**Hand-over after the visit: small arm for tending machine tools**

The customer builds loading cells that small machine shops order from its catalogue. Each cell needs a compact six-axis industrial arm with a three-jaw air gripper. It takes ring blanks, 48 mm outside and up to 0.4 kg, from a conveyor and sets them in a chuck. Shops also fit heavier tools of their own. They want 1,000 arms a year.

What it must do:
- Reach 854 mm from the upright axis to the wrist centre, and turn at least 150° each way about that axis.
- Carry 7 kg, tool included, with shocks up to 3 g.
- Move the three main axes at 180°/s or more, and the three wrist axes at 300°/s or more.
- Repeat within 0.05 mm.
- Weigh no more than 42 kg, so that a shop crane can set it on its stand.
- Hold arm and load wherever they are when the power fails.
- Know its position after weeks switched off. Anything that wears out for this must be changed from outside, without uncovering the 200 V wiring.

What it must fit:
- A stand with a top 230 mm square and four M10 threads on a 160 mm square. Connectors may overhang at the rear.
- Tools to ISO 9409-1-31.5-4-M5.
- The existing 200 V controller cabinet, with one cable for motors and feedback.
- Dry shop air at 3.9 bar, 4.9 at most. Besides the gripper's supply, shops want ten signal lines and a direct air feed near the tool.

It works indoors, upright, between a machine and a conveyor. Protection is IP40, and no motor wiring may hang where a blank can catch it.

We are machine builders with our own machining and assembly. Our deburring trough takes nothing half a metre long or more, and fitters assemble with hand tools.

The designer's answer:

## What 7 kg at full stretch asks of each joint

I place the second axis, J2, 75 mm ahead of J1 and 335 mm up. The upper arm is 365 mm long. The forearm is 405 mm long and lies 90 mm off the elbow axis. Reach is 75 + 365 + √(405² + 90²) = 855 mm.

The load's centre is taken 69 mm beyond the flange, so 149 mm from the wrist centre.

- **J5:** 7 × 9.81 × 0.149 = 10.2 N m, and about 11 with the wrist's own weight.
- **J2:** the payload gives 7 × 9.81 × 0.929 = 64 N m. With links and drives I estimate 140 N m.
- **J3:** about 62 N m, also an estimate.
- **Shock:** 7 kg at 3 g is about 210 N at the tool.

J1 stands upright and holds no weight. Each other joint needs a brake, because a strain wave reducer can be driven backward. I ask for 1.5 times the held load.

## Where six motors can go

| Choice | Alternative | Why it loses |
| --- | --- | --- |
| Upper arm on one side only | A second cheek on the right | It would start 53 mm right of the middle, where the J3 motor's cover reaches out to 112 mm |
| J3 motor across the elbow housing | Inside the upper arm | Motor and shaft are 118 + 22 = 140 mm long; the arm is 106 mm thick outside |
| J6 motor in the forearm, with belt and mitre gears | Behind the tool flange | Its 69 mm would push the load out and add 4.7 N m: 15.7 of J5's 16 N m, before the motor's own weight |
| 600 W and 120:1 at J2 | J1's 400 W and 100:1 | 1.27 × 100 × 0.75 = 95 N m, under the 140 needed |
| Wrist motors with a 12 mm brake | The 34 mm brake used at J4 | J5's motor and shaft would be 116.5 mm long, with 108.2 mm between the forearm covers |

## Torque, axis by axis

Every joint has a strain wave reducer with a crossed roller bearing built in. It has next to no backlash and carries the link; only J5 has a second bearing, in the fork's other cheek. The belts run on the fast side, where their stretch is divided by the ratio.

| Axis | Motor and ratio | Held, N m | Rated, N m | Brake at joint, N m |
| --- | --- | --- | --- | --- |
| J1 | 400 W, 100 | 0 | 95 (peak 250) | none |
| J2 | 600 W, 120 | 140 | 170 | 1.9 × 120 = 228 |
| J3 | 400 W, 32/22 × 100 | 62 | 87 | 1.3 × 145 = 189 |
| J4 | 100 W, 35/25 × 81 | about 11 | 23 | 0.32 × 113 = 36 |
| J5 | 100 W, 80 | 11 | 16 | 0.32 × 80 = 25.6 |
| J6 | 50 W, 50 | 4.8 allowed | 4.8 | 0.16 × 50 = 8 |

J6's limit lets a 7 kg load sit 4.8 / (7 × 9.81) = 70 mm off its axis.

J1 and J2 share one cartridge: motor, sealed flange, reducer and tubular housing. It bolts to a 10 mm web in the base or turret. J3 and J4 have hollow reducers, so the wiring passes through them.

## Links that are also housings

The six links are aluminium castings; all but the wrist have cored rooms for drives and wiring. The elbow's side wall, which carries the forearm's sideways moment, is 8 mm thick with a hub and ribs.

The forearm hangs on twelve M3 screws on a 54 mm circle, gathered at top and bottom. The 3 g load acts 323 mm ahead of them, which gives 210 × 0.323 = 68 N m. Sideways, the worst screw sees about 610 N against 3.5 kN of preload.

| Pieces | Material | Process | What it asks of the shape |
| --- | --- | --- | --- |
| Base, turret, upper arm, elbow, forearm, wrist | A356, ordered in T6 | sand cast, milled, painted | 1.2° draft; 2.5 mm stock on machined faces |
| Caps and covers | ABS | moulded | 2.4 mm walls |
| Loop liners | HDPE | moulded | leaning edges in the cable openings |
| Motor housings and flanges, bearing caps, nose, gripper adapter | 6061-T6 | turned | seats about one axis |
| End plate, J3 motor plate | 6061-T6 | laser cut | flat |
| J4 bracket, fingers | 6061-T6 | milled | open pockets |
| Input shafts, trunnion, tool flange | 42CrMo4 | turned; shafts hardened and ground | shoulders for bearings |
| J3 stop block | S355 | milled | one outline |
| Panels, tray, brackets, bar, wrist motor plates | DC01, S235, S355; service plate 304 | laser cut, some bent | flat blanks |
| Cable sleeves | acetal | turned | smooth bores |
| J2 and J3 buffers; wrist buffers | TPU; NBR | sawn; laser cut | plain blocks and sheet |
| Backup board | FR4 | etched, assembled | fits the tray |

The upper arm is 522 mm long, too long for the trough, so its edges are broken on the mill. The other castings that need tumbling go in singly.

## Keeping the wires and two hoses inside

The harness rolls in a U round the J1 and J2 motor housings, in smooth greased liners. Through J3 and J4 it twists along the axis in acetal sleeves. Plugs and air unions under the elbow cover split it in two, so either elbow belt can be changed.

One 60-pole socket takes the motor cable: 6 earths, 24 motor leads, 10 brake leads, 18 data lines and 2 for 5 V. No pole is spare. Ten user lines and the valve signals have their own socket. The valves hang under a plate on top of the forearm, beside the user socket and a direct air outlet.

Three lithium cells keep the encoders counting. They draw out on a tray behind their own hatch, while the 200 V panel stays shut.

## Stopping an overrun

J1's lug meets an M12 screw head at 171°. Dogs on J2 and J3 meet polyurethane blocks one degree past each range, and the wrist meets rubber at 121°. J4 and J6 are stopped by the controller alone.

## Gripping the ring

The fingers close on outside diameters of 44 to 52 mm. At 3.9 bar, three jaws of 58 N with friction of 0.15 hold 26 N. A 0.4 kg blank at 3 g needs 12 N.

## Order of assembly and service

1. Build both cartridges on the bench.
2. Fit the J3 reducer, stop block and J2 cartridge into the upper arm, and form the J2 cable loop in the open.
3. Join turret, J1 cartridge and upper arm, form the J1 loop, then lower all into the base.
4. Add the elbow with its reducer, motors and belts, then the empty forearm. A straight driver reaches its screws through windows that the wrist buffers later close.
5. Fit the wrist, its motors and belts, the valves, panels and covers, and last the gripper.

Five motors come out from under their covers. J1's needs the turret lifted off.

## Check against the brief

- **Reach 854 mm:** met, 855 mm.
- **Turn ±150°:** met, ±170°.
- **7 kg:** met for holding, with every axis within its rated torque while the load sits within 70 mm of J6's axis. The 3 g shocks are to be tested, on drives and castings.
- **Speeds:** to be tested. The drives are set for 180°/s or more on J1 to J3 and 300°/s or more on J4 to J6, which needs up to 5,700 rpm at J4's motor.
- **Repeat 0.05 mm:** to be tested. I estimate that 300 N sideways moves the tool about 1 mm.
- **42 kg:** met, 36.6 kg with gripper and plug.
- **Hold without power:** met on paper for the joints; the lowest margin is J2's, 228 / 140 = 1.6. That keeps my 1.5 only up to 152 N m, so J2's estimated load must be worked out from the links' weights. The motor maker must confirm the 12 mm brakes. Not met for the blank, since the jaws' air runs down once the compressor stops: the line that closes them needs a pilot-operated check valve with a hand release at the gripper. Room for it has to be found, and how long the trapped air grips is to be tested.
- **Position memory and outside change:** the cells come out with the panel shut, but leave a 67 × 29 mm opening toward the insulated 200 V leads. It needs a screen inside, which isn't in the model yet. Weeks of standby are to be tested.
- **Stand:** met. The foot is 202 mm at its widest, with holes on 160 mm.
- **Tool face, one motor cable, ten lines, direct air:** met. The flange has four M5 on 31.5 mm, a 20 mm recess and a 5 mm dowel.
- **Existing cabinet:** not shown. The customer must confirm that its amplifiers, brake outputs and encoder inputs suit these motors.
- **1,000 a year, hand tools:** open. Capacity for 6,000 castings, and the force that pressed pins and bearings need, have to be worked out.
- **Air at 3.9 to 4.9 bar, 48 mm blanks of 0.4 kg:** met on paper; grip to be tested.
- **IP40:** to be tested. Behind the seams of J1 and J2 lies wiring. At 1 mm, the size of the test wire, any that came out wide would let it in, so these two are 0.5 mm, between milled faces that are masked from the paint; on the upper arm that face is a ring, 0.5 mm proud. I allow ±0.3 mm for the parts between. If the tool's give of 1 mm, some 1,000 mm out, were all one joint's tilt, a rim of 110 mm radius would move 0.11 mm. That makes 0.5 + 0.3 + 0.11 = 0.91 mm at the widest, and leaves 0.5 − 0.3 − 0.11 = 0.09 mm before loaded links rub. The other seams are 1 mm, and end at sealed reducers and bearings. Only at J5 does a 4 mm gauge hole lead on, under the right forearm cover; it lies square to the seam, so the straight wire can't turn into it. The breather tube's mouth is 4 mm wide, but the tube's bend and its right-angled elbow stop the straight wire short of the turret.
- **No motor wiring outside:** met. Only the cable at the rear shows; the gripper's two air hoses and a short breather tube do run outside.

Weak spots, all still open:
- The J1 loop may flex as tightly as 13 mm, and the 6 mm hose flexes on about 20 mm in J3, where it wants 30. That hose is a wearing part, and runs in the J1 loop too: both paths must be widened, or a hose found that bears them, and its flexing life tested.
- Renewing the main harness, that hose included, means parting base, turret and upper arm. The buyer has yet to say whether shops can do this.
- J1's stop has no buffer: 7 kg at 3.5 m/s, on an arm that gives 1 mm for 300 N, alone hit its lug with about 42 kN. If it broke, the arm would swing on, so J1 needs a polyurethane block as J2 and J3 have, sized so that the lug holds, and more height under the lug's gussets to take it: they leave 11 mm, and J2's block is 30 mm high. Lug, block and a stop taller than the screw's head have to be worked out together; this may cost some of the 20° that J1 turns beyond the brief.

To the buyer: the model that follows still has no check valve, no screen behind the battery hatch, a bare J1 stop, and hose paths that are too tight. Please don't release it for manufacture until all are put right.

design.py (build123d, millimetres) builds the pieces and their assembly, and ends with product, the parts list, where each made piece names the folder of its shop programs. Its other words: bodies: what moves as one, the first standing still; joins: how the copies of a body hold; joints: a tree, each at 0 in the pose drawn; stops: copies that meet at the end of a range; couples: gears, screws, belts and cables; order: each copy with the way it comes from, and how far; show: about six seconds of the product at work; stands: false if it is held, hung or bolted down; mounted: what a wall, door or bench holds; yearly: how many are made in a year; spec: the ratings, loads, sizes and flows of such a product; drives: what moves each axis; tools: tool points with their payload; harnesses: wires and cables with their ends, holds and runs, cut to length. Part 1 of 5:

FILE: design.py
import math
from bisect import bisect
from collections import namedtuple
from functools import cache
from itertools import accumulate

from build123d import *


# ---------------------------------------------------------------- sketches, patterns and features
CUT, KEEP = Mode.SUBTRACT, Mode.INTERSECT
CENTRE = ((0, 0),)
PITCH = {2.5: 0.45, 3: 0.5, 4: 0.7, 5: 0.8, 6: 1, 8: 1.25, 10: 1.5, 12: 1.75}
CLEAR = {2.5: 2.9, 3: 3.4, 4: 4.5, 5: 5.5, 6: 6.6, 10: 11}
DRAFT = 1.2  # degrees, on castings and mouldings
SLOPE = math.tan(math.radians(DRAFT))
PLAY = 0.04  # off the diameter of a pilot or spigot
LEAD_IN = 0.4
STOCK = 2.5  # on the castings' machined faces


def polar(r, angle, about=(0, 0)):
    return about[0] + r * math.cos(math.radians(angle)), about[1] + r * math.sin(math.radians(angle))


def bolt_circle(d, count, first=0, about=(0, 0)):
    return [polar(d / 2, first + 360 * k / count, about) for k in range(count)]


def corners(du, dv, about=(0, 0)):
    return [(about[0] + a * du / 2, about[1] + b * dv / 2) for a, b in ((-1, -1), (1, -1), (1, 1), (-1, 1))]


def point(axis, level, spot=(0, 0)):
    """A spot gives the other two of x, y, z, in that order."""
    k = "XYZ".index(axis[-1])
    return Vector(*spot[:k], level, *spot[k:])


def heading(way):
    return point(way, -1 if way[0] == "-" else 1)


def plane(axis, level):
    return Plane(point(axis, level), x_dir=point(axis, 0, (1, 0)), z_dir=heading("-Y" if axis == "Y" else axis))


def seat(way, level, spot=(0, 0), angle=0):
    """A place on a face: its z points out of the face, its x at that angle among the face's spots."""
    return Plane(point(way, level, spot), x_dir=point(way, 0, polar(1, angle)), z_dir=heading(way)).location


class Holes(namedtuple("Holes", "way level spots d depth kind turn", defaults=["plain", 0])):
    """Like holes in the face that looks that way, turned about z by turn. kind: plain, flat, reamed, bored, tapped, tapped flat or tapped through."""

    def seats(self, lift=0):
        return [Rot(0, 0, self.turn) * seat(self.way, self.level, s) * Pos(0, 0, lift) for s in self.spots]

    def threads(self):
        return [{"male": False, "d": self.d, "pitch": PITCH[self.d], "from": a.position, "to": b.position} for a, b in zip(self.seats(), self.seats(-self.depth))]

    @property
    def floor(self):
        return self.level + (self.depth if self.way[0] == "-" else -self.depth)

    @property
    def pilot(self):
        """Diameter and full depth of the drill that goes first."""
        if self.kind.startswith("tapped"):
            return round(self.d - PITCH[self.d] + 0.001, 1), self.depth + 2 * PITCH[self.d] * (self.kind != "tapped through")
        return (self.d - (0.2 if self.d > 4 else 0.1), self.depth + 1) if self.kind == "reamed" else (self.d, self.depth)


def pin_hole(way, level, spot, d=4, depth=6):
    return Holes(way, level, [spot], d, depth, "reamed")


def zero_notch(way, level, radius, angle, about=(0, 0)):
    """A slot between two spots, open through a link's edge at a seam: at the axis' mastering angle a gauge pin of 6 drops into the notches of both links."""
    return Holes(way, level, [polar(r, angle, about) for r in (radius, radius + 6)], 6, 5, "flat")


def circles(d, spots=CENTRE):
    with BuildSketch(mode=Mode.PRIVATE) as s:
        with Locations(*spots):
            Circle(d / 2)
    return s.sketch


def oblong(u0, u1, v0, v1, r=0):
    with BuildSketch(mode=Mode.PRIVATE) as s:
        with Locations(((u0 + u1) / 2, (v0 + v1) / 2)):
            RectangleRounded(u1 - u0, v1 - v0, r) if r else Rectangle(u1 - u0, v1 - v0)
    return s.sketch


def slots(width, travel, spots=CENTRE, angle=0):
    with BuildSketch(mode=Mode.PRIVATE) as s:
        with Locations(*spots):
            SlotCenterToCenter(travel, width, rotation=angle)
    return s.sketch


def slot_between(width, a, b):
    return slots(width, math.dist(a, b), [((a[0] + b[0]) / 2, (a[1] + b[1]) / 2)], math.degrees(math.atan2(b[1] - a[1], b[0] - a[0])))


def polygon(points):
    """Corners (u, v), or (u, v, radius) where they are rounded."""
    with BuildSketch(mode=Mode.PRIVATE) as s:
        with BuildLine():
            Polyline(*[p[:2] for p in points], close=True)
        make_face()
        for u, v, r in (p for p in points if any(p[2:])):
            fillet(s.vertices().sort_by_distance((u, v, 0))[0], r)
    return s.sketch


def pad(sketch, axis, start, end, mode=Mode.ADD):
    """Extrudes a sketch between two levels of an axis."""
    return extrude(plane(axis, min(start, end)) * sketch, amount=abs(end - start), dir=heading(axis), mode=mode, clean=False)


def drafted(sketch, axis, start, end, mode=Mode.ADD):
    """Lofts sketch(shrink) from its full size at start to its drafted size at end."""
    ends = [(plane(axis, level) * sketch(abs(level - start) * SLOPE)).face() for level in (start, end)]
    return loft(ends, ruled=True, mode=mode, clean=False)


def spun(profile, axis="Z", spots=CENTRE, mode=Mode.ADD, at=Location()):
    """Revolves a closed profile of (diameter, level), or (diameter, level, radius), about each spot."""
    solid = revolve(Plane.XZ * polygon([(p[0] / 2, *p[1:]) for p in profile]), Axis.Z, mode=Mode.PRIVATE).solid()
    add([at * seat(axis, 0, s, 97) * solid for s in spots], mode=mode, clean=False)


def post(d, axis, tip, root, spots=CENTRE, mode=Mode.ADD):
    """Drafted bosses or pins, d across at their tips."""
    spun([(0, tip), (d, tip), (d + 2 * SLOPE * abs(root - tip), root), (0, root)], axis, spots, mode)


def drill(*patterns, at=Location()):
    tools = []
    for h in patterns:
        (d, deep), r = h.pilot, h.d / 2
        outline = [(0, 0), *([(r + LEAD_IN, 0), (r, -LEAD_IN)] if h.kind == "bored" else [(r, 0)]), (r, -h.depth)]
        outline += [(d / 2, -h.depth), (d / 2, -deep), (0, -deep - 0.3 * d * (h.kind != "tapped flat"))] if deep > h.depth else [(0, -h.depth)]
        tool = revolve(Plane.XZ * polygon(outline), Axis.Z, mode=Mode.PRIVATE).solid()
        tools += [at * place * Rot(0, 0, 97) * tool for place in h.seats()]
    add(tools, mode=CUT, clean=False)


def notch(*notches):
    for n in notches:
        pad(slot_between(n.d, *n.spots), n.way[1], n.level, n.floor, CUT)


def steps(start, *runs, inside=False, lead=LEAD_IN):
    """One side of a turned section, from runs of (diameter, end level); each edge that stands out has a lead-in."""
    way, line = (2 if inside else -2), []
    for k, (d, end) in enumerate(runs):
        first, last = (not 0 <= j < len(runs) or (runs[j][0] - d) * way > 6 * lead for j in (k - 1, k + 1))
        line += [(d + way * lead, start), (d, start + lead)] if first and lead else [(d, start)]
        line += [(d, end - lead), (d + way * lead, end)] if last and lead else [(d, end)]
        start = end
    return line


def bores(start, *runs, lead=LEAD_IN):
    return steps(start, *runs, inside=True, lead=lead)


def turned(outside, inside=None):
    spun(outside + (inside[::-1] if inside else [(0, outside[-1][1]), (0, outside[0][1])]))


def tube(bore, d, start, end, mode=Mode.ADD):
    spun([(bore, start), (d, start), (d, end), (bore, end)], mode=mode)


def trim(axis, low, high):
    """Keeps what lies between two levels."""
    pad(oblong(-600, 600, -600, 600), axis, low, high, KEEP)


def trim_with_stock(axis, low, high):
    """The same for a pattern that parts on y = 0: each face keeps its machining stock, and is drafted both ways."""
    roof = [(y, level + way * (STOCK + SLOPE * (110 - abs(y)))) for level, way in ((low, -1), (high, 1)) for y in (150 * way, 0, -150 * way)]
    pad(polygon(roof if axis == "Z" else [p[::-1] for p in roof]), "X" if axis == "Z" else "Z", -600, 600, KEEP)


# ---------------------------------------------------------------- flowing bodies
def arc(r, first, last, count, about=(0, 0)):
    return [polar(r, first + (last - first) * k / (count - 1), about) for k in range(count)]


def inset(points, by, closed=True):
    """An anticlockwise outline moved inward, by one size or by one for each point."""
    moved = []
    for k, p in enumerate(points):
        before, here, after = (Vector(*points[j % len(points)]) for j in (k - 1, k, k + 1))
        a, b = here - before, after - here
        along = Vector(b.X, 0) if k == 0 and not closed else Vector(a.X, 0) if k == len(points) - 1 and not closed else a / a.length ** 2 + b / b.length ** 2
        step = along.normalized() * (by[k] if isinstance(by, list) else by)
        moved.append((p[0] - step.Y, p[1] + step.X))
    return moved


def spans(points, lengths):
    """The four control points of each span of the spline through points; with a length for each point it closes."""
    count, closed = len(points), len(lengths) == len(points)
    chords = [(points[(k + 1) % count] - points[k]) / h for k, h in enumerate(lengths)]
    slopes = chords[:] if closed else chords + chords[-1:]
    for _ in range(12):
        for k in range(count) if closed else range(1, count - 1):
            before, after = lengths[k - 1], lengths[k]
            slopes[k] = ((chords[k - 1] * 3 - slopes[k - 1]) * after + (chords[k] * 3 - slopes[(k + 1) % count]) * before) / (2 * (before + after))
    return [(points[k], points[k] + slopes[k] * (h / 3), points[(k + 1) % count] - slopes[(k + 1) % count] * (h / 3), points[(k + 1) % count]) for k, h in enumerate(lengths)]


def pillow(rim, top, y0, y1, fullness, wall=0, closed=True):
    """A body that rises, with draft, from the outline rim at y0 and rounds over in a conic into the flat outline top at y1. With wall: the room inside."""
    y1 -= wall * math.copysign(1, y1 - y0)
    lean, lengths = wall + SLOPE * abs(y1 - y0), list(map(math.dist, rim, rim[1:] + rim[:closed]))
    rows = [spans([Vector(x, y, z) for x, z in inset(outline, by, closed)], lengths) for outline, by, y in ((rim, wall, y0), (rim, lean, y1), (top, lean, y1))]
    patches = [Face.make_bezier_surface([list(four) for four in net], [[w] * 4 for w in (1, fullness, 1)]) for net in zip(*rows)]
    outlines = [[Edge.make_bezier(*four) for four in row] for row in (rows[0], rows[2])]
    if not closed:
        chords = [Edge.make_line(row[-1][3], row[0][0]) for row in (rows[0], rows[2])]
        flanks = [Edge.make_bezier(*(row[span][pole] for row in rows), weights=[1, fullness, 1]) for span, pole in ((0, 0), (-1, 3))]
        outlines = [outlines[0] + chords[:1], outlines[1] + chords[1:], [chords[0], flanks[0], chords[1], flanks[1]]]
    return Solid(Shell(patches + [Face(Wire(edges)) for edges in outlines]))


def column_section(z, x0, x1, y0, y1, fullness):
    """A level outline, widest at y = 0 and drafted both ways from there."""
    x, half, edges = (x0 + x1) / 2, (x1 - x0) / 2, []
    for wide in (y1, y0):
        lean = SLOPE * abs(wide) * min(1, 2 * (fullness - 2))
        turns = [k * math.pi / 400 for k in range(401)]
        out = [abs(math.sin(t)) ** (2 / fullness) * (0 < k < 400) for k, t in enumerate(turns)]
        fine = [Vector(x + (half - lean * r) * math.copysign(abs(math.cos(t)) ** (2 / fullness), math.cos(t)), wide * r, z) for t, r in zip(turns, out)]
        run = [0, *accumulate((b - a).length for a, b in zip(fine, fine[1:]))]
        marks = [(bisect(run, s) - 1, s) for s in (run[-1] * k / 12 for k in range(1, 12))]
        spots = [fine[0], *(fine[i] + (fine[i + 1] - fine[i]) * ((s - run[i]) / (run[i + 1] - run[i])) for i, s in marks), fine[-1]]
        ways = [Vector(-lean, way * wide, 0).normalized() * (run[-1] / 12) for way in (1, -1)]
        edges.append(Edge.make_spline(spots, ways, parameters=list(range(13)), scale=False))
    return Wire(edges)


def column(rows, sections=25):
    """A body along z through rows of (z, x0, x1, y0, y1, fullness), on curves that never overshoot them."""
    gaps = [math.hypot(b[0] - a[0], max(abs(v - u) for u, v in zip(a[1:5], b[1:5]))) for a, b in zip(rows, rows[1:])]
    rates = [[(v - u) / h for u, v in zip(a, b)] for a, b, h in zip(rows, rows[1:], gaps)]
    slopes = [rates[0], *([2 * p * q / (p + q) if p * q > 0 else 0 for p, q in zip(a, b)] for a, b in zip(rates, rates[1:])), rates[-1]]
    run, wires = [0, *accumulate(gaps)], []
    for s in (run[-1] * i / (sections - 1) for i in range(sections)):
        k = min(bisect(run, s), len(gaps)) - 1
        t, h = (s - run[k]) / gaps[k], gaps[k]
        wires.append(column_section(*(a + t * t * (3 - 2 * t) * (b - a) + t * (1 - t) * h * ((1 - t) * p - t * q) for a, b, p, q in zip(rows[k], rows[k + 1], slopes[k], slopes[k + 1]))))
    return Solid.make_loft(wires)


# ---------------------------------------------------------------- skeleton
# Each link has its own frame: x forward, y to the robot's left, z up, with the upper arm upright and the forearm level.
SHOULDER = (75, 335)
ARM_LENGTH, ELBOW_OFFSET, FOREARM_LENGTH, WRIST_LENGTH = 365, 90, 405, 80
J3_AT, J4_AT, J5_AT = (0, ARM_LENGTH), (0, ELBOW_OFFSET), (FOREARM_LENGTH, 0)
POSE = {"J1": 29, "J2": -17, "J3": 160, "J4": 0, "J5": 37, "J6": -160}
RANGE = {"J1": (-170, 170), "J2": (-100, 135), "J3": (-119, 169), "J4": (-190, 190), "J5": (-120, 120), "J6": (-360, 360)}

BASE = Rot(0, 0, 180)
TURRET = BASE * Rot(0, 0, POSE["J1"])
ARM = TURRET * Pos(point("Y", 0, SHOULDER)) * Rot(0, POSE["J2"], 0)
ELBOW = ARM * Pos(0, 0, ARM_LENGTH) * Rot(0, POSE["J3"] - 90, 0)
FOREARM = ELBOW * Pos(0, 0, ELBOW_OFFSET) * Rot(POSE["J4"], 0, 0)
WRIST = FOREARM * Pos(FOREARM_LENGTH, 0, 0) * Rot(0, POSE["J5"], 0)
DOWEL_ANGLE = 200  # from the gripper's ports; with J6 at 0 the dowel is on top
TOOL = WRIST * seat("+X", WRIST_LENGTH, angle=90 - DOWEL_ANGLE + POSE["J6"])

COVER_WALL = 2.4
COVER_FLOOR = 2.5  # under a cover screw's head
WELL_FILLET = 0.4  # round that floor, clear of the head
SEAM = 0.4
LINK_SEAM = 0.5  # at J1 and J2, which open on wiring, between faces masked from the paint; the other joints' seams end at sealed reducers and bearings, but for J5's gauge hole, square to its seam

# ---------------------------------------------------------------- reducers, motors and belts
# Hat-type strain wave units, z from the circular spline's face; hollow is the bore of the input shaft; o_rings are those in the two faces, None where there is none.
# Rings and bolt circles are the catalogue's; hubs, input shafts and J6's output holes are made to order. Unused holes are left out
Reducer = namedtuple("Reducer", "spline_d spline_top ring_d ring_top top flex_d spline_pcd ring_pcd ring_screws screw pilot_d shaft_d hollow pulley_seat o_rings")
SIZE_32 = Reducer(110, 20, 142, 39, 42, 81, 100, 132, 12, 5, 86, 14, 0, None, [(88, 1.5), (120, 1.5)])
SIZE_25 = Reducer(85, 24, 110, 40, 43, 63, 77, 102, 12, 4, 90, 38, 29, (-28, -14), [None, None])
SIZE_17 = Reducer(60, 19, 80, 33, 36, 43, 54, 74, 12, 3, 64, 25, 19, (42, 57), [None, None])
FLAT_17 = Reducer(62, 7, 80, 16, 18.5, 43, 54, 74, 8, 3, 46, 8, 0, None, [None, (66, 1)])
RING_GAP = 1  # between the circular spline and the bearing's outer ring
END_COVER, COVER_GAP, SLEEVE_SPIGOT = 5, 2.1, 2  # of a hollow unit; its bore is by that gap wider than the shaft
SPLINE_PILOT = 2.5  # depth, in an open unit
KEY, KEY_LENGTH, KEY_SEAT, KEY_LEVEL = 5, 14, 3, 14  # DIN 6885 A, in the J3 motor's shaft
FLAT_DEPTH = 0.8  # on driving shafts
SIZE_14_D, SIZE_14_LENGTH, SIZE_14_TOP, SIZE_14_PILOT, SIZE_14_O_RING = 55, 20, 22, 38, (40, 1)

# The belt motors' shafts are shortened to order. The wrist's motors lie across the forearm, and are ordered with a slim brake: J5's ends short of J6's belt.
SLIM_BRAKE = 12
Motor = namedtuple("Motor", "frame corner_d pilot_d pcd screws screw flange shaft_d shaft body brake encoder")
MOTOR = {"J1": Motor(60, 78, 50, 70, 4, 4, 6, 14, 30, 66, 0, 20), "J2": Motor(60, 78, 50, 70, 4, 4, 6, 14, 30, 102, 40, 20),
         "J3": Motor(60, 78, 50, 70, 4, 4, 6, 14, 22, 66, 34, 18), "J4": Motor(40, 53, 30, 46, 2, 3, 5, 8, 17.5, 54, 34, 15),
         "J5": Motor(40, 53, 30, 46, 2, 3, 5, 8, 13.5, 54, SLIM_BRAKE, 15), "J6": Motor(40, 53, 30, 46, 2, 3, 5, 8, 13.5, 42, SLIM_BRAKE, 15)}

# Round-toothed GT belts; sink is how far a pulley's tips lie under its pitch circle. The 3GT belts bear about 100 N at full speed, and pull 59 at most.
Belt = namedtuple("Belt", "pitch sink groove width back")
GT5, GT3 = Belt(5, 0.57, 1.9, 9, 1.5), Belt(3, 0.38, 1.1, 6, 1.2)
J3_TEETH, J4_TEETH, SMALL_TEETH = (22, 32), 35, 25
J3_CENTRES, J4_CENTRES, J5_CENTRES, J6_CENTRES = 79.6, 35.7, 78, 121.5
PULLEY_WEB, PULLEY_HUB_D = 3, 36
j3_pulley_taps = Holes("-Z", SIZE_25.pulley_seat[0], bolt_circle(33.5, 4, 45), 3, 6, "tapped")

# End stops, one degree past each range. J1's lug meets a bare screw. On J2 and J3 a milled dog meets a block of polyurethane, 95 Shore A: an overrun
# at full speed and load (50 and 18 J) squeezes it by a quarter and by a third, and ends within 3 degrees at 16 and 13 kN
OVERRUN = 1
J2_STOPS, J3_STOPS = ((low - OVERRUN, high + OVERRUN) for low, high in (RANGE["J2"], RANGE["J3"]))
J2_BUFFER, J3_BUFFER = (18, 30, 15), (15, 15, 7)  # along the radius, along the axis, thick

# Steel angles for cable ties, each on two screws; a tie goes through a window and round the bridge over it
Bracket = namedtuple("Bracket", "rise thickness windows")
CABLE_BRACKET, LOOP_BRACKET = Bracket(44, 3, [(33, 38)]), Bracket(28, 2, [(8, 11), (16, 22)])
BRACKET_WIDTH, BRACKET_FOOT, BRACKET_WINDOW = 20, 18, 8
BRACKET_HOLES = [(-5.5, -12.5), (5.5, -12.5)]

# The rolling loops of J1 and J2 lie in greased cups, z from the floor's underside. lip: its height and flare; gates: angle, width and height
Liner = namedtuple("Liner", "d height lip gates holes")
LINER_WALL, LINER_BORE, LINER_PCD = 2, 122, 136
GATE_FLARE = 3  # a side, toward the floor: a gate's edges lean 4 degrees or more
COUNTERSINK = 6.72  # ISO 10642, M3: the heads lie flush under the loops


def bracket_spots(place, axis):
    return [tuple(v for letter, v in zip("XYZ", (place * Pos(*s)).position) if letter != axis) for s in BRACKET_HOLES]


def liner_holes(spots):
    return Holes("+Z", LINER_WALL, spots, CLEAR[3], LINER_WALL)


# ---------------------------------------------------------------- J1 and J2 cartridge, z from the circular spline's face
MOTOR_FLANGE, MOTOR_FACE = -12, -14
HOUSING_END, HOUSING_TUBE, HOUSING_BORE, HOUSING_SPIGOT = -110, 89, 80, 86
HOUSING_FRONT, HOUSING_REAR = 8, 10  # flange thicknesses
SHAFT_SEAL = (14, 28, 7)
RUBBER_PRESS = 0.3  # on the outside of a seal or a sealing cap
END_PLATE = 5
WEB = 10  # the cast web that carries a cartridge
spline_32_spots = bolt_circle(SIZE_32.spline_pcd, 8, 22.5)
housing_outside = steps(HOUSING_END - 4, (HOUSING_SPIGOT - 2 * PLAY, HOUSING_END), (SIZE_32.spline_d + 2, HOUSING_END + HOUSING_REAR), (HOUSING_TUBE, MOTOR_FLANGE - HOUSING_FRONT), (SIZE_32.spline_d + 2, MOTOR_FLANGE))
housing_inside = bores(HOUSING_END - 4, (HOUSING_BORE, MOTOR_FLANGE))
housing_front_holes = Holes("+Z", MOTOR_FLANGE, spline_32_spots, CLEAR[5], HOUSING_FRONT)
housing_driver_holes = Holes("-Z", HOUSING_END, spline_32_spots, 9, HOUSING_REAR)
housing_taps = Holes("-Z", HOUSING_END, bolt_circle(SIZE_32.spline_pcd, 8), 6, HOUSING_REAR, "tapped through")
HOUSING_TURN, HOUSING_PIN_ANGLE = 45, 10
housing_rear_pin = pin_hole("-Z", HOUSING_END, polar(SIZE_32.spline_pcd / 2, HOUSING_PIN_ANGLE), depth=5)
housing_front_pin = pin_hole("+Z", MOTOR_FLANGE, polar(SIZE_32.spline_pcd / 2, -HOUSING_TURN), depth=HOUSING_FRONT)
HOUSING_FLAT, HOUSING_FLAT_SPAN = HOUSING_TUBE / 2 - 1.2, (HOUSING_END + 21, HOUSING_END + 41)
HOUSING_BRACKET = seat("+X", HOUSING_FLAT, (0, HOUSING_FLAT_SPAN[0] + 1), 180)
housing_bracket_taps = Holes("+X", HOUSING_FLAT, bracket_spots(HOUSING_BRACKET, "X"), 3, 4, "tapped through")
motor_flange_outside = steps(MOTOR_FACE, (HOUSING_BORE - PLAY, MOTOR_FLANGE), (SIZE_32.spline_d, 0), (SIZE_32.pilot_d - PLAY, 2))
motor_flange_inside = bores(MOTOR_FACE, (MOTOR["J1"].pilot_d, MOTOR_FACE + 3.5), (22, 2 - SHAFT_SEAL[2]), (SHAFT_SEAL[1], 2))
motor_flange_holes = Holes("-Z", MOTOR_FLANGE, spline_32_spots, CLEAR[5], -MOTOR_FLANGE)
motor_flange_pin = pin_hole("+Z", 0, polar(SIZE_32.spline_pcd / 2, 0), depth=1 - MOTOR_FLANGE)
motor_flange_taps = Holes("-Z", MOTOR_FACE, bolt_circle(MOTOR["J1"].pcd, 4, 45), 4, 8, "tapped")
grease_ports = Holes("-Z", MOTOR_FACE, bolt_circle(MOTOR["J1"].pcd, 2, 90), 5, 2 - MOTOR_FACE, "tapped through")

# ---------------------------------------------------------------- base
FOOT, FOOT_HEIGHT, FOOT_BOLTS = 200, 20, 160
BARREL_D, BASE_TOP_D, BASE_TOP, BASE_WALL = 198, 218, 205, 6
BOX_FACE, BOX_HALF, BOX_LOW, BOX_HIGH = -138, 56, 11, 123
BOX_MIDDLE = (0, (BOX_LOW + BOX_HIGH) / 2)
STOP_RADIUS, STOP_LUG_LOW, STOP_LUG_WIDTH = 121, 182, 30
J1_LEVEL = 191
BASE_WEB = J1_LEVEL + HOUSING_END
BASE_OPENING, BOTTOM_PLATE, CONNECTOR_PLATE = 150, 2, 3
# Where the connector box opens the barrel, the web runs on round each corner of the wall, filleted below and above; z from the web's top
WEB_END = [(0, -46), (9, -46), (14, -WEB, 9), (34, -WEB), (34, 0), (12, 0, 5), (9, 24), (0, 24)]
WEB_END_SPOTS = [(-82, side * (BOX_HALF - 1)) for side in (-1, 1)]
foot_holes = Holes("-Z", 0, corners(FOOT_BOLTS, FOOT_BOLTS), CLEAR[10], FOOT_HEIGHT)
foot_bolt_seats = Holes("+Z", FOOT_HEIGHT + 5, corners(FOOT + 15, FOOT + 15), 100, 8, "flat")
foot_pin_holes = Holes("-Z", 0, [(60, -88), (60, 88)], 6, 8, "reamed")
bottom_recess = Holes("-Z", 0, CENTRE, 178, 5, "flat")
bottom_taps = Holes("-Z", bottom_recess.depth, bolt_circle(164, 6, 30), 4, 8, "tapped through")
base_web_bore = Holes("+Z", BASE_WEB, CENTRE, HOUSING_SPIGOT, WEB + STOCK, "bored")
base_web_seat = Holes("+Z", BASE_WEB + STOCK, CENTRE, 120, STOCK, "flat")
base_web_back = Holes("-Z", BASE_WEB - WEB - STOCK, CENTRE, 120, STOCK, "flat")
base_web_holes = Holes("-Z", BASE_WEB - WEB, housing_taps.spots, CLEAR[6], WEB)
J1_LOOP_RADIUS, J1_FIXED_CLAMP, J1_CLAMP_ANGLE = 72, 135, 125
base_web_pin = pin_hole("+Z", BASE_WEB, polar(SIZE_32.spline_pcd / 2, J1_FIXED_CLAMP + HOUSING_PIN_ANGLE))
earth_tap = Holes("-Z", BASE_WEB - WEB, [polar(66, -J1_CLAMP_ANGLE)], 4, WEB, "tapped through")
base_liner_taps = earth_tap._replace(spots=[polar(LINER_PCD / 2, angle) for angle in (-105, 0, 105)], d=3)
J1_LINER = Liner(183, 120, (16, 6), [(180, 84, 40)], liner_holes(base_liner_taps.spots))
stop_seat = Holes("+Z", BASE_TOP, [(-STOP_RADIUS, 0)], 18.2, 3, "flat")  # its wall takes the blow off the thread
stop_tap = Holes("+Z", BASE_TOP - stop_seat.depth, stop_seat.spots, 12, BASE_TOP - stop_seat.depth - STOP_LUG_LOW, "tapped through")
base_notch = zero_notch("+Z", BASE_TOP, BASE_TOP_D / 2 - 1, -90)
box_taps = Holes("-X", BOX_FACE, corners(96, 94, BOX_MIDDLE), 4, 9, "tapped")

# The connector plate's spots are y and z.
MAIN_SOCKET, IO_SOCKET, AIR_INLETS = (10, 90), (-32, 75), [(-32, 101), (38, 36)]
MAIN_SOCKET_D, IO_SOCKET_D, BULKHEAD_D = 42, 22, 12
main_socket_taps = Holes("-Z", 0, corners(44, 44, MAIN_SOCKET), 3, CONNECTOR_PLATE, "tapped through")
panel_earth_tap = Holes("+Z", CONNECTOR_PLATE, [(40, 56)], 4, CONNECTOR_PLATE, "tapped through")
TRAY_Y, TRAY_LEVEL, TRAY_LENGTH, TRAY_WIDTH, TRAY_RISE, TRAY_THICKNESS = -8, 22, 106, 50, 18, 3
HATCH_OPENING, HATCH_LAP, HATCH_TOP, HATCH = (TRAY_Y - 33.5, TRAY_Y + 33.5, TRAY_LEVEL - 1, 50), 2.5, 60, 2
hatch_taps = Holes("-Z", 0, [(TRAY_Y + side * 24, HATCH_TOP - 5) for side in (-1, 1)], 3, CONNECTOR_PLATE, "tapped through")
tray_taps = Holes("+Y", 0, [(-14, 12), (14, 12)], 3, TRAY_THICKNESS, "tapped through")
tray_screw_spots = [(TRAY_Y + u, TRAY_LEVEL + v) for u, v in tray_taps.spots]
BOARD_SIZE, BOARD_THICKNESS, BOARD_MIDDLE, STANDOFF = (64, 94), 1.6, (0, -57), 8
BOARD_HOLES, BOARD_PLUG, CELL_ROWS = (38, 84), (0, 39), (-28, -9, 10)


def encoder_supply_pins(axis):
    """5 V, 0 V and backup, on the board's plug."""
    return [3 * int(axis[1]) + k for k in range(3)]


# ---------------------------------------------------------------- turret
SKIRT_R, SKIRT_LOW, SKIRT_WALL = 110, BASE_TOP + LINK_SEAM, 7
SHOULDER_D, TURRET_FACE, TURRET_BACK = 176, 52, -60
# Rows: z, rear and front x, right and left y, fullness.
TURRET_ROWS = [(160, -110, 110, -110, 110, 2), (234, -110, 110, -110, 110, 2), (247, -109, 109, -108, 106, 2), (256, -105, 111, -103, 91, 2.05), (263, -97, 117, -96, 67, 2.25),
               (273, -80, 127, -85, 53, 2.55), (290, -56, 141, -70, 48.5, 2.9), (315, -32, 153, -54, 47.5, 3.2), (345, -16, 155, -44, 47, 3.4), (375, 3, 141, -36, 46, 3.4), (395, 24, 124, -30, 42, 3.4)]
TURRET_ROOM_ROWS = [(241.5, -100, 92, -95, 45, 2.25), (253, -97, 94, -92, 45, 2.25), (262, -85, 104, -86, 45, 2.4), (273, -70, 116, -76, 44, 2.65), (290, -47, 130, -62, 43, 2.9),
                    (315, -24, 140, -47, 42, 3.2), (345, -6, 140, -37, 40, 3.4), (365, 10, 130, -32, 38, 3.4)]
LUG_TIP, LUG_HALF, LUG_TOP = 129, 10, 238
GUSSET_LOW, GUSSET_HALF, LUG_BACK = 216, 34, 93  # over the stop screw's head the lug spreads into the skirt, which is thicker behind it
J2_LEVEL = 94
TURRET_WEB = J2_LEVEL + HOUSING_END
# The web's free edge runs out into the rear wall in an arc
TURRET_WEB_REAR = -4
TURRET_WEB_OUTLINE = [(TURRET_WEB_REAR, 200), (200, 200), (200, 450), (-40, 450), (-40, 297), (TURRET_WEB_REAR, 336, 12)]
TURRET_CEILING = J1_LEVEL + SIZE_32.top - 3
LOOP_MOUTH, TURRET_OPENING, DOME_D, DOME_TOP = 160, 112, 139, -94
J2_LOOP_RADIUS, J2_FIXED_CLAMP, J2_MOVING_CLAMP = 66, 180, 30
TURRET_GATE, ARM_GATE, J2_LINER_SCREWS = J2_FIXED_CLAMP + 22, J2_MOVING_CLAMP + 22, (68, 188, 278)
J2_LINER = Liner(156, 58.5, (3, 0.1), [(0, 84, 30), (TURRET_GATE - 90, 26, 8)], liner_holes([polar(LINER_PCD / 2, angle) for angle in J2_LINER_SCREWS]))  # the low gate clears the eyebolt's boss
TURRET_BRACKET = seat("-Z", TURRET_CEILING, polar(76, J1_CLAMP_ANGLE), J1_CLAMP_ANGLE - 90)
SERVICE_TURN, SERVICE_LEVEL, SERVICE_MIDDLE, SERVICE_OVAL, SERVICE_PLATE = 9, 106, (0, 225), (27, 13), 4
turret_bracket_pad = Holes("-Z", TURRET_CEILING - STOCK, [polar(85, J1_CLAMP_ANGLE)], 28, STOCK, "flat")
turret_ring_seat = Holes("-Z", TURRET_CEILING - STOCK, CENTRE, SIZE_32.ring_d, 3 + STOCK, "bored")
turret_ring_spots = bolt_circle(SIZE_32.ring_pcd, SIZE_32.ring_screws, 75)
turret_ring_taps = Holes("-Z", J1_LEVEL + SIZE_32.top, turret_ring_spots[1:], 5, 10.5, "tapped")
turret_shelf_tap = turret_ring_taps._replace(spots=turret_ring_spots[:1], kind="tapped flat")  # the shelf above it has no room for a drill's point
turret_bracket_taps = Holes("-Z", TURRET_CEILING, bracket_spots(TURRET_BRACKET, "Z"), 3, 8, "tapped")
turret_face = Holes("+Y", TURRET_FACE + STOCK + 1, [SHOULDER], SHOULDER_D + 5, STOCK + 1, "flat")
turret_web_seat = Holes("+Y", TURRET_WEB + STOCK, [SHOULDER], 120, STOCK, "flat")
turret_web_bore = Holes("+Y", TURRET_WEB, [SHOULDER], HOUSING_SPIGOT, WEB + STOCK, "bored")
turret_ring_pin = pin_hole("-Z", turret_ring_taps.level, polar(SIZE_32.ring_pcd / 2, 30), depth=5)
turret_web_pin = pin_hole("+Y", TURRET_WEB, polar(SIZE_32.spline_pcd / 2, J2_FIXED_CLAMP - HOUSING_PIN_ANGLE, SHOULDER))
turret_earth_tap = Holes("-Y", TURRET_WEB - WEB, [polar(SIZE_32.spline_pcd / 2, 202.5, SHOULDER)], 4, WEB, "tapped through")
turret_liner_taps = Holes("+Y", TURRET_WEB, [polar(LINER_PCD / 2, TURRET_GATE - angle, SHOULDER) for angle in J2_LINER_SCREWS], 3, WEB, "tapped through")
J2_NOTCH, J3_NOTCH, J4_NOTCH = (85.5, 165), (66.5, 195), (50.5, -90)  # radius and angle
skirt_notch, turret_notch = base_notch._replace(way="-Z", level=SKIRT_LOW), zero_notch("+Y", TURRET_FACE, *J2_NOTCH, SHOULDER)
eyebolt_tap = Holes("+Z", SHOULDER[1] + SHOULDER_D / 2 - 2, [(SHOULDER[0], TURRET_WEB - WEB / 2)], 10, 18, "tapped")  # for a DIN 580 eyebolt, to lift with J2 at 0 and J3 at 169
EYEBOLT_SEAT = [eyebolt_tap.spots[0][1] + side * 13 for side in (-1, 1)]
J2_STOP_RADIUS, J2_DOG_ANGLE, J2_DOG_WIDTH, J2_LUG_TOP, DOG_ROOM = 99.5, 86, 30, TURRET_FACE - 1, 3
J2_DOG_TIP = J2_LUG_TOP - J2_BUFFER[1]
turret_back = Holes("-Y", TURRET_BACK - STOCK - 1, [SHOULDER], DOME_D + 6, STOCK + 1, "flat")
turret_web_back = Holes("-Y", TURRET_WEB - WEB - STOCK, [SHOULDER], TURRET_OPENING - 1, STOCK, "flat")
turret_web_holes = Holes("-Y", TURRET_WEB - WEB, bolt_circle(SIZE_32.spline_pcd, 8, 0, SHOULDER), CLEAR[6], WEB)
dome_taps = Holes("-Y", TURRET_BACK, bolt_circle(124, 3, 90, SHOULDER), 4, 7, "tapped")
service_taps = Holes("+Y", SERVICE_LEVEL, bolt_circle(38, 2, 0, SERVICE_MIDDLE), 4, 9, "tapped through", SERVICE_TURN)
service_hole = Holes("+Y", SERVICE_LEVEL, [SERVICE_MIDDLE], 12, 9, "plain", SERVICE_TURN)

# ---------------------------------------------------------------- upper arm
ARM_INNER, ARM_WIDEST, ARM_OUTER, ARM_WALL = TURRET_FACE + 1, 96, 159, 5.5
ARM_RIM = [*arc(88, 180, 360, 7), (89, 38), (90, 74), (90, 110), (89, 150), (87, 195), (83, 238), (79, 274), (75, 305), (72, 335), *arc(69.5, 0, 180, 7, J3_AT),
           (-65, 335), (-59, 305), (-54, 274), (-50, 238), (-48, 195), (-51, 150), (-58, 110), (-68, 74), (-81, 38)]
ARM_WAIST = [*arc(87, 180, 360, 7), polar(87, 27), (55, 71), (35, 106), (28, 149), (26, 195), (26, 240), (30, 279), (44, 309), polar(68.5, -27, J3_AT), *arc(68.5, 0, 180, 7, J3_AT),
             polar(68.5, 207, J3_AT), (-40, 306), (-18, 277), (-7, 239), (-5, 195), (-8, 149), (-20, 108), (-47, 76), polar(87, 153)]
CAP_SEAT, SHOULDER_CAP_R, ELBOW_CAP_R = 146, 86, 63
ARM_COVER_SEAT, ARM_COVER_ENDS = 84, (115, 293)
ARM_WINDOW, ARM_WINDOW_R, ELBOW_CAP_OPENING = (-28, 62, 140, 258), 32, 82
# The window's rails carry the arm's twist, so they give way to the first fixture's posts in wide, shallow bays
FIXTURE_POST_D, ARM_BAY_D = 13, 62
LEDGE_TOP = J2_LEVEL + SIZE_32.spline_top + RING_GAP
LEDGE, LEDGE_BORE = 12, 118
J3_LEVEL, J3_BLOCK_ANGLE = 50, 255
ARM_WEB = J3_LEVEL + SIZE_25.top
BAR_LEVEL, BAR_THICKNESS, BAR_TIE = 136, 5, (12, 210)
shoulder_cap_seat = Holes("+Y", ARM_OUTER + 1, CENTRE, 2 * SHOULDER_CAP_R, ARM_OUTER + 1 - CAP_SEAT, "flat")
elbow_cap_seat = shoulder_cap_seat._replace(spots=[J3_AT], d=2 * ELBOW_CAP_R)
shoulder_cap_taps = Holes("+Y", CAP_SEAT, [(48, 61), (-27, 73)], 4, 7, "tapped")
SHOULDER_CAP_LOW_SCREW = (0, -66)
elbow_cap_taps = Holes("+Y", CAP_SEAT, [(-14, 411), (39, 329), (-26, 316)], 4, 7, "tapped")
arm_ring_seat = Holes("+Y", CAP_SEAT, CENTRE, SIZE_32.ring_d, CAP_SEAT - LEDGE_TOP, "bored")
arm_ring_taps = Holes("+Y", LEDGE_TOP, bolt_circle(SIZE_32.ring_pcd, SIZE_32.ring_screws, 15), 5, LEDGE, "tapped through")
ARM_BRACKET = seat("-Y", LEDGE_TOP - LEDGE, polar(77.5, J2_MOVING_CLAMP), J2_MOVING_CLAMP - 90)
arm_bracket_taps = Holes("-Y", LEDGE_TOP - LEDGE, bracket_spots(ARM_BRACKET, "Y"), 3, 8, "tapped")
arm_liner_taps = arm_bracket_taps._replace(spots=[polar(LINER_PCD / 2, ARM_GATE + angle) for angle in J2_LINER_SCREWS])
bar_counterbores = Holes("+Y", ARM_OUTER, [(66, 224), (-30, 224)], 14, 16, "flat")
bar_holes = Holes("+Y", ARM_OUTER - bar_counterbores.depth, bar_counterbores.spots, CLEAR[5], 7)
arm_web_seat = Holes("-Y", ARM_WEB - STOCK, [J3_AT], SIZE_25.ring_d + 6, STOCK, "flat")
arm_web_bore = Holes("-Y", ARM_WEB, [J3_AT], SIZE_25.pilot_d, WEB, "bored")
arm_web_taps = Holes("-Y", ARM_WEB, bolt_circle(SIZE_25.ring_pcd, SIZE_25.ring_screws, J3_BLOCK_ANGLE, J3_AT), 4, WEB, "tapped through")
arm_cover_taps = Holes("-Y", ARM_COVER_SEAT, [(-28, 127), (56, 127), (28, 268), (-28, 268)], 4, 7, "tapped through")
arm_ring_pin = pin_hole("+Y", LEDGE_TOP, polar(SIZE_32.ring_pcd / 2, 0), depth=5)
arm_web_pin = pin_hole("-Y", ARM_WEB, polar(SIZE_25.ring_pcd / 2, J3_BLOCK_ANGLE - 15, J3_AT), depth=5)
arm_datum_holes = Holes("+Y", CAP_SEAT, [(10, 78), (8, ARM_LENGTH - 52)], 4, 6, "reamed")  # for the pins of the second fixture
arm_seam_face = Holes("-Y", TURRET_FACE + LINK_SEAM - STOCK, CENTRE, 176, STOCK, "flat")  # mills a ring that stands proud round the loop's mouth
shoulder_notch, arm_notch = zero_notch("-Y", arm_seam_face.floor, *J2_NOTCH), zero_notch("-Y", ARM_INNER, *J3_NOTCH, J3_AT)
# The J3 stop block fits a pocket in the arm's wall, into whose corner each blow goes; one of the reducer's screws keeps it there. x from the axis
J3_STOP_RADIUS, J3_DOG_WIDTH, J3_DOG_SPAN, J3_BLOCK, J3_BLOCK_BACK, J3_BLOCK_HALF, J3_BLOCK_CORNER = 49, 26, (44, 59), 20, 67, 16, 5.5
J3_BLOCKED = 180 - (J3_STOPS[1] - J3_STOPS[0]) / 2  # half the arc that the dog's middle can't enter
J3_BLOCK_SEAT, J3_BLOCK_FACE = J3_LEVEL + SIZE_25.spline_top + RING_GAP, J3_DOG_WIDTH / 2 + J3_BUFFER[2]
J3_POCKET_FLOOR = J3_BLOCK_SEAT + 1
j3_block_counterbore = Holes("+Z", J3_BLOCK, [(SIZE_25.ring_pcd / 2, 0)], 7.5, 5, "flat")
j3_block_hole = Holes("+Z", J3_BLOCK, j3_block_counterbore.spots, CLEAR[4], J3_BLOCK)

# ---------------------------------------------------------------- elbow housing
ELBOW_HALF, ELBOW_WALL, ELBOW_FRONT, FULLNESS = 52, 5, 214.5, 3.5
ELBOW_RIM = [(260, 142), (215, 142), (170, 142), (125, 142), (85, 142), (48, 138), (10, 125), (-23, 101), (-47, 70), (-63, 35), *arc(69, 180, 300, 5),
             (63, -35), (88, -3), (117, 24), (150, 36), (184, 38), (220, 38), (260, 38)]
ELBOW_ROUNDING = [36, 36, 36, 38, 42, 48, 50, 46, 30, 12, 3, 2, 2, 2, 4, 14, 26, 32, 35, 36, 36, 36]
ELBOW_COVER_SEAT, BULKHEAD, J4_LEVEL, ELBOW_PAD = -30, 188, 231, 40
ELBOW_HUMP, ELBOW_HUMP_AT = [(0, 108), (68, 108), (80, 118, 12), (73, 225), (0, 225)], (0, ELBOW_OFFSET + 16)
J3_BELT_ANGLE, J3_MOTOR_FACE, J3_PLATE = 70, 15, 6
J3_MOTOR_AT = polar(J3_CENTRES, J3_BELT_ANGLE)
J3_MOTOR_SEAT = seat("+Y", J3_MOTOR_FACE, J3_MOTOR_AT, 270)
J3_PLATE_SLOTS = [(0, 38), (16, -38), (-16, -38)]
SMALL_PLATE = 3
# The J4 motor lies under the axis' level, so sliding its bracket down tightens the belt
J4_MOTOR_FACE, J4_MOTOR_DROP, J4_BRACKET_HALF, J4_BRACKET_WALL, J4_BRACKET_DEPTH, J4_FOOT, J4_FOOT_LENGTH, J4_FEET_APART = 166, 8, 21, 6, 18, 12, 16, 68
J4_MOTOR_AT = (-math.sqrt(J4_CENTRES ** 2 - J4_MOTOR_DROP ** 2), ELBOW_OFFSET - J4_MOTOR_DROP)
J4_MOTOR_SEAT = seat("+X", J4_MOTOR_FACE, J4_MOTOR_AT, -90)
J4_FOOT_SLOTS = [(side * J4_FEET_APART / 2 - J4_MOTOR_DROP, 11) for side in (-1, 1)]
ELBOW_DOME_AT, ELBOW_DOME_D, ELBOW_DOME_TOP, ELBOW_BULGE_TOP = polar(J3_CENTRES - 6, J3_BELT_ANGLE), 104, -112, -63
ELBOW_MOUNT_LEVEL, ELBOW_MOUNT_ANGLES, PLUG_BANK, PLUG_BANK_ANGLE, UNION_EYE = 12, (-45, 90, 0), (42, -25), 50, 8.5
# The side wall carries the forearm's sideways moment into J3: it is thicker, with a hub and ribs out to the rim
ELBOW_SIDE_WALL, ELBOW_HUB_D, ELBOW_RIB, ELBOW_RIB_TOP = 8, 100, 6, 24
# The long rib has a filleted foot on the hub, and is one with the wall from the earth post on; the pocket between them ends round
ELBOW_RIB_FOOT, ELBOW_RIB_END = polar(51, 30), (150, 36)
ELBOW_FOOT_D, ELBOW_FOOT_FILLET, ELBOW_CROTCH_AT, ELBOW_CROTCH_D = 17, 5, (93, 19), 12
ELBOW_RIBS = [[(-3, 118), (-11, 75), (-24, 44), *arc(51, 150, 390, 9), (65, 59), (65, 142)], [ELBOW_RIB_FOOT, ELBOW_RIB_END], *([polar(51, angle), polar(90, angle)] for angle in (150, 180, 270, 360))]
elbow_spline_seat = Holes("+Y", ELBOW_HALF, CENTRE, SIZE_25.spline_d, ELBOW_HALF - J3_LEVEL, "bored")
elbow_pad_faces = Holes("-Y", ELBOW_PAD - STOCK, bolt_circle(SIZE_25.spline_pcd, 8, 22.5), 9, STOCK, "flat")
elbow_spline_holes = Holes("+Y", J3_LEVEL, elbow_pad_faces.spots, CLEAR[4], J3_LEVEL - ELBOW_PAD)

elbow_spline_pin = pin_hole("+Y", J3_LEVEL, polar(SIZE_25.spline_pcd / 2, 45), depth=5)
J3_DOG_ANGLE, J3_DOG_TIP = J3_BLOCK_ANGLE + J3_BLOCKED + J3_STOPS[1] - 90, J3_BLOCK_SEAT - J3_BLOCK + J3_BUFFER[1]
elbow_notch, collar_notch = zero_notch("+Y", ELBOW_HALF, *J3_NOTCH), zero_notch("+X", ELBOW_FRONT, *J4_NOTCH, J4_AT)
j3_plate_taps = Holes("-Y", J3_MOTOR_FACE + J3_PLATE, [tuple((J3_MOTOR_SEAT * Pos(*s)).position)[::2] for s in J3_PLATE_SLOTS], 4, 12, "tapped")
j3_post_faces = Holes("-Y", j3_plate_taps.level - STOCK, j3_plate_taps.spots, 16, STOCK, "flat")
elbow_mount_taps = Holes("-Y", ELBOW_MOUNT_LEVEL, [polar(52, 225), (68, 29), (86, ELBOW_OFFSET)], 4, 8, "tapped")
elbow_earth_tap = elbow_mount_taps._replace(spots=[(98, 30)], depth=10)
union_tap = elbow_mount_taps._replace(spots=[polar(UNION_EYE, PLUG_BANK_ANGLE - 90, PLUG_BANK)], d=3)
elbow_post_faces = j3_post_faces._replace(level=ELBOW_MOUNT_LEVEL - STOCK, spots=elbow_earth_tap.spots)
elbow_cover_taps = Holes("-Y", ELBOW_COVER_SEAT, [(158, 132), (80, 131), (-48, 45), (-20, -57), (84, 8), (158, 47)], 4, 7, "tapped")
side_port_face = Holes("+Y", ELBOW_HALF, [(36, 121)], 9, 8, "flat")
side_port = Holes("+Y", ELBOW_HALF - side_port_face.depth, side_port_face.spots, 6, 11)  # a plugged hole
COLLAR_FLOOR = J4_LEVEL - SIZE_17.top
j4_ring_room = Holes("+X", ELBOW_FRONT, [J4_AT], SIZE_17.ring_d + 8, ELBOW_FRONT - COLLAR_FLOOR, "flat")
j4_pilot = Holes("+X", COLLAR_FLOOR, [J4_AT], SIZE_17.pilot_d, COLLAR_FLOOR - BULKHEAD + 1, "bored")
j4_ring_taps = Holes("+X", COLLAR_FLOOR, bolt_circle(SIZE_17.ring_pcd, SIZE_17.ring_screws, 15, J4_AT), 3, j4_pilot.depth, "tapped")
j4_ring_pin = pin_hole("+X", COLLAR_FLOOR, polar(SIZE_17.ring_pcd / 2, 150, J4_AT), 3, 4)
j4_bracket_taps = Holes("-Y", J4_MOTOR_AT[0] + J4_BRACKET_HALF, [(J4_MOTOR_FACE + z, J4_MOTOR_AT[1] - x) for x, z in J4_FOOT_SLOTS], 5, 11, "tapped")
j4_bracket_seats = Holes("-Y", j4_bracket_taps.level - STOCK, j4_bracket_taps.spots, 20, STOCK, "flat")
j4_bracket_bore = Holes("+Z", J4_BRACKET_WALL, CENTRE, MOTOR["J4"].pilot_d, J4_BRACKET_WALL, "bored")

# ---------------------------------------------------------------- forearm
FOREARM_REAR, FOREARM_HALF, FOREARM_SIDE, FORK_HALF, FOREARM_WALL = ELBOW_FRONT + 1, 56.5, 39, 32, 4.5
FOREARM_RIM = [(170, -52), (215, -52), (265, -51), (315, -50), (355, -49), (382, -48.5), *arc(48, -90, 90, 7, J5_AT), (382, 48.5), (355, 49), (315, 50), (265, 51), (215, 52), (170, 52)]
CREASE = 268
FORK_ROOT = [(328.5, -60), (358.5, -12), (358.5, 12), (328.5, 60)]
# A straight driver reaches the J4 screws through a window in each slope of the fork's root. Rubber buffers close them, and stop J5
FORK_SLOPE = math.degrees(math.atan2(FORK_ROOT[2][0] - FORK_ROOT[3][0], FORK_ROOT[3][1] - FORK_ROOT[2][1]))
DRIVER_WINDOW, BUFFER, BUFFER_THICKNESS = (-24, 24, 14.5, 31.5), (-33, -1, -31.5, 31.5), 3
BUFFER_SEATS = [Rot(turn, 0, 0) * Pos(point("Y", 0, FORK_ROOT[2])) * Rot(0, 90 - FORK_SLOPE, 0) for turn in (0, 180)]
buffer_taps = Holes("+Z", 0, [(-17, -27.5), (-17, 27.5)], 3, 5, "tapped through")
J4_SPLINE_SPOTS = [polar(SIZE_17.spline_pcd / 2, middle + angle) for middle in (90, 270) for angle in range(-45, 46, 18)]
FOREARM_ROOM, J4_SCREW_SEAT, J4_BOSS_D = J4_LEVEL + 6, J4_LEVEL + 9, 70
WASHER = (3.2, 7, 0.5)  # bore, outside, thickness
J6_MOTOR_DROP = 16
J5_MOTOR_AT = (FOREARM_LENGTH - J5_CENTRES, 0)
J6_MOTOR_AT = (FOREARM_LENGTH - math.sqrt(J6_CENTRES ** 2 - J6_MOTOR_DROP ** 2), -J6_MOTOR_DROP)
WRIST_PLATE_SLOTS = (54, 42)  # every screw stands outside its belt
WRIST_PLATE_SPOTS = corners(*WRIST_PLATE_SLOTS[::-1])
# J5's motor reaches through the right cheek, where J6's plate gives up its upper front corner. On that plate x points up and y to the rear
J6_PLATE_NOTCH = (-7, -MOTOR["J6"].frame / 2)
J6_PLATE_SPOTS = [(x, y) for x, y in WRIST_PLATE_SPOTS if x < J6_PLATE_NOTCH[0] or y > J6_PLATE_NOTCH[1]]
LEFT_WINDOWS = [[(245, -36, 4), (295, -36, 4), (295, 33, 4), (277, 33, 4), (245, 14.5, 4)], [(305, -22, 4), (350, -22, 8), (350, 22, 8), (305, 22, 4)]]
RIGHT_WINDOW = [(262, -38, 4), (307.5, -38, 4), (307.5, -22, 3), (350, -22, 8), (350, 16, 4), (338, 34, 4), (246, 34, 4), (246, 10, 4), (262, 10, 3)]
FOREARM_BRACKET = seat("-Y", FOREARM_SIDE + CABLE_BRACKET.thickness, (259, 15), 210)
OUTLET_SEAT, OUTLET_PLATE, OUTLET_SPAN, OUTLET_WINDOW = 47.5, 2, (246, 334), (257, 323, -27, 27)
VALVE_BLOCK, VALVE_HEIGHT = (261, 319, -24, 8), 19
OUTLETS = [(x, y) for x in (292, 279) for y in (2.5, -8, -18.5)]
VALVE_INLET, VALVE_SOCKET = (302, -8), (-16, -14)
USER_SOCKET, AIR_OUTLET, USER_SOCKET_D = (275, 18), (302, 18), 12
valve_taps = Holes("+Z", 0, [(266, -8), (313, -8)], 3, 6, "tapped")
forearm_spline_seat = Holes("-X", FOREARM_REAR, CENTRE, SIZE_17.spline_d, J4_LEVEL - FOREARM_REAR, "bored")
forearm_spline_holes = Holes("-X", J4_LEVEL, J4_SPLINE_SPOTS, CLEAR[3], J4_SCREW_SEAT - J4_LEVEL)
forearm_back_face = Holes("+X", J4_SCREW_SEAT + STOCK, CENTRE, 63, STOCK, "flat")
forearm_spline_pin = pin_hole("-X", J4_LEVEL, polar(SIZE_17.spline_pcd / 2, 0), 3, forearm_spline_holes.depth + 0.5)
forearm_notch = zero_notch("-X", FOREARM_REAR, *J4_NOTCH)
outlet_taps = Holes("+Z", OUTLET_SEAT, corners(78, 40, (sum(OUTLET_SPAN) / 2, 0)), 3, 7.5, "tapped through")
FOREARM_COVER_SCREWS = [(224, -42), (350, -40), (445, 0), (350, 40), (224, 42)]
CHEEK = FOREARM_SIDE - FORK_HALF
left_cover_taps, right_cover_taps = (Holes(w, s * FOREARM_SIDE, FOREARM_COVER_SCREWS, 3, CHEEK + 1, "tapped") for w, s in (("+Y", 1), ("-Y", -1)))
left_cheek_bore, right_cheek_bore = (Holes(w, s * FOREARM_SIDE, [J5_AT], FLAT_17.pilot_d, CHEEK + STOCK, "bored") for w, s in (("+Y", 1), ("-Y", -1)))
left_cheek_holes = Holes("+Y", FOREARM_SIDE, bolt_circle(FLAT_17.spline_pcd, 8, 0, J5_AT), CLEAR[3], CHEEK)
right_cheek_taps = Holes("-Y", -FOREARM_SIDE, bolt_circle(FLAT_17.spline_pcd, 4, 8, J5_AT), 3, CHEEK, "tapped through")
j5_plate_taps = Holes("+Y", FOREARM_SIDE, corners(*WRIST_PLATE_SLOTS, J5_MOTOR_AT), 3, CHEEK + 1, "tapped")
j6_plate_taps = Holes("-Y", -FOREARM_SIDE, [(J6_MOTOR_AT[0] - y, J6_MOTOR_AT[1] + x) for x, y in J6_PLATE_SPOTS], 3, CHEEK + 1, "tapped")
forearm_bracket_taps = j5_plate_taps._replace(spots=bracket_spots(FOREARM_BRACKET, "Y"))
SPLINE_PAD_D = 66
forearm_earth_tap = Holes("+Y", FOREARM_SIDE, [(302, 32)], 4, CHEEK, "tapped through")
J5_ZERO_RADIUS = 34  # a gauge pin of 4 passes the right cheek into the wrist at J5's zero
cheek_zero_hole = pin_hole("-Y", -FOREARM_SIDE, polar(J5_ZERO_RADIUS, 90, J5_AT), depth=CHEEK)

# ---------------------------------------------------------------- wrist
DRUM_D, DRUM_HALF, NECK_D, NOSE_D, J6_LEVEL, NOSE_FRONT = 88, FORK_HALF - 1, 60, 62, 48, 75
BEARING_698, BEARING_6805 = (8, 19, 6, 11.5), (25, 37, 7, 28.8)  # bore, outside, width, inner ring
BEARING_FIT, BEARING_PLAY = 0.008, 0.03  # inner rings are pressed on m5 seats, outer rings slide in; all are sealed on both sides, with C3 clearance
SEAT_8, BORE_19, SLIDE_8 = BEARING_698[0] + BEARING_FIT, BEARING_698[1] + BEARING_PLAY, 7.98  # f7 under pulleys and wave generators
GEAR_SHIM = 0.3  # chosen in steps of 0.1 to set the mitre gears' backlash
HUB_END = 2  # a wrist wave generator's hub is screwed against its shaft's tip
TRUNNION_O_RING = ((24, 1), 19)  # size and level on its spigot
J5_CAP_O_RING = (44, 1)  # sunk in the circular spline's pilot, where the cap's end squeezes it
SPIGOT_GROOVE = 1.5
CIRCLIP_GROOVE, CIRCLIP_WIDTH, BEARING_LIP = 20, 1.1, 17.5  # DIN 472, 19 x 1
MITRE_MODULE, MITRE_TEETH, MITRE_FACE, MITRE_BACK, MITRE_HUB, MITRE_BORE = 0.8, 20, 3.5, 16, 12, 6
BEVEL_BEARINGS = (18, 33)  # from the wrist centre
BEVEL_CLIP = BEVEL_BEARINGS[1] + BEARING_698[2]
J5_SHAFT_TIP, J5_BEARINGS = 16, (28, 35)
TRUNNION_SEAT, TRUNNION_FLANGE, TRUNNION_BEARING, CAP_FLANGE = 22, 4, 33, 3
PULLEY_FROM, PULLEY_TO = FOREARM_SIDE + SMALL_PLATE + 0.5, FOREARM_SIDE + MOTOR["J5"].shaft
wrist_ring_seat = Holes("+Y", DRUM_HALF, CENTRE, FLAT_17.ring_d, FLAT_17.top - 1, "bored")
wrist_ring_taps = Holes("+Y", FORK_HALF - FLAT_17.top, bolt_circle(FLAT_17.ring_pcd, FLAT_17.ring_screws, 22.5), 3, 7, "tapped")
wrist_ring_pin = pin_hole("+Y", wrist_ring_taps.level, polar(FLAT_17.ring_pcd / 2, 45), 3, 4)
wrist_zero_hole = pin_hole("-Y", -DRUM_HALF, polar(J5_ZERO_RADIUS, 90))
trunnion_room = Holes("-Y", -DRUM_HALF, CENTRE, 48, DRUM_HALF - TRUNNION_SEAT, "flat")
gear_room = Holes("-Y", -TRUNNION_SEAT, CENTRE, 26, TRUNNION_SEAT + wrist_ring_taps.level, "bored")
trunnion_taps = Holes("-Y", -TRUNNION_SEAT, bolt_circle(36, 4, 45), 3, 7, "tapped")
j6_pilot = Holes("+X", J6_LEVEL, CENTRE, SIZE_14_PILOT, 2.5, "bored")
j6_bearing_seat = Holes("+X", J6_LEVEL - j6_pilot.depth, CENTRE, BORE_19, J6_LEVEL - j6_pilot.depth - BEVEL_BEARINGS[0], "bored")
j6_gear_hole = Holes("+X", J6_LEVEL, CENTRE, BEARING_LIP, J6_LEVEL - 8)
j6_taps = Holes("+X", J6_LEVEL, bolt_circle(49, 6, 90), 3, 7, "tapped")
wrist_grease_ports = [Holes(way, -DRUM_D / 2, CENTRE, 5, 8, "tapped") for way in ("-X", "-Z")]  # fill and drain
wrist_grease_ways = [port._replace(d=4.2, depth=DRUM_D / 2 - 12, kind="plain") for port in wrist_grease_ports]

CAP_D, CAP_TOP = 62, FOREARM_SIDE + CAP_FLANGE
J5_CLIP = J5_BEARINGS[0] - CIRCLIP_WIDTH
j5_cap_outside = steps(J5_CLIP - 1.4, (25, FORK_HALF - SPLINE_PILOT + 0.8 * J5_CAP_O_RING[1]), (FLAT_17.pilot_d - PLAY, FOREARM_SIDE), (CAP_D, CAP_TOP))
j5_cap_inside = bores(J5_CLIP - 1.4, (BORE_19, CAP_TOP - 1), (16, CAP_TOP), lead=0.3)
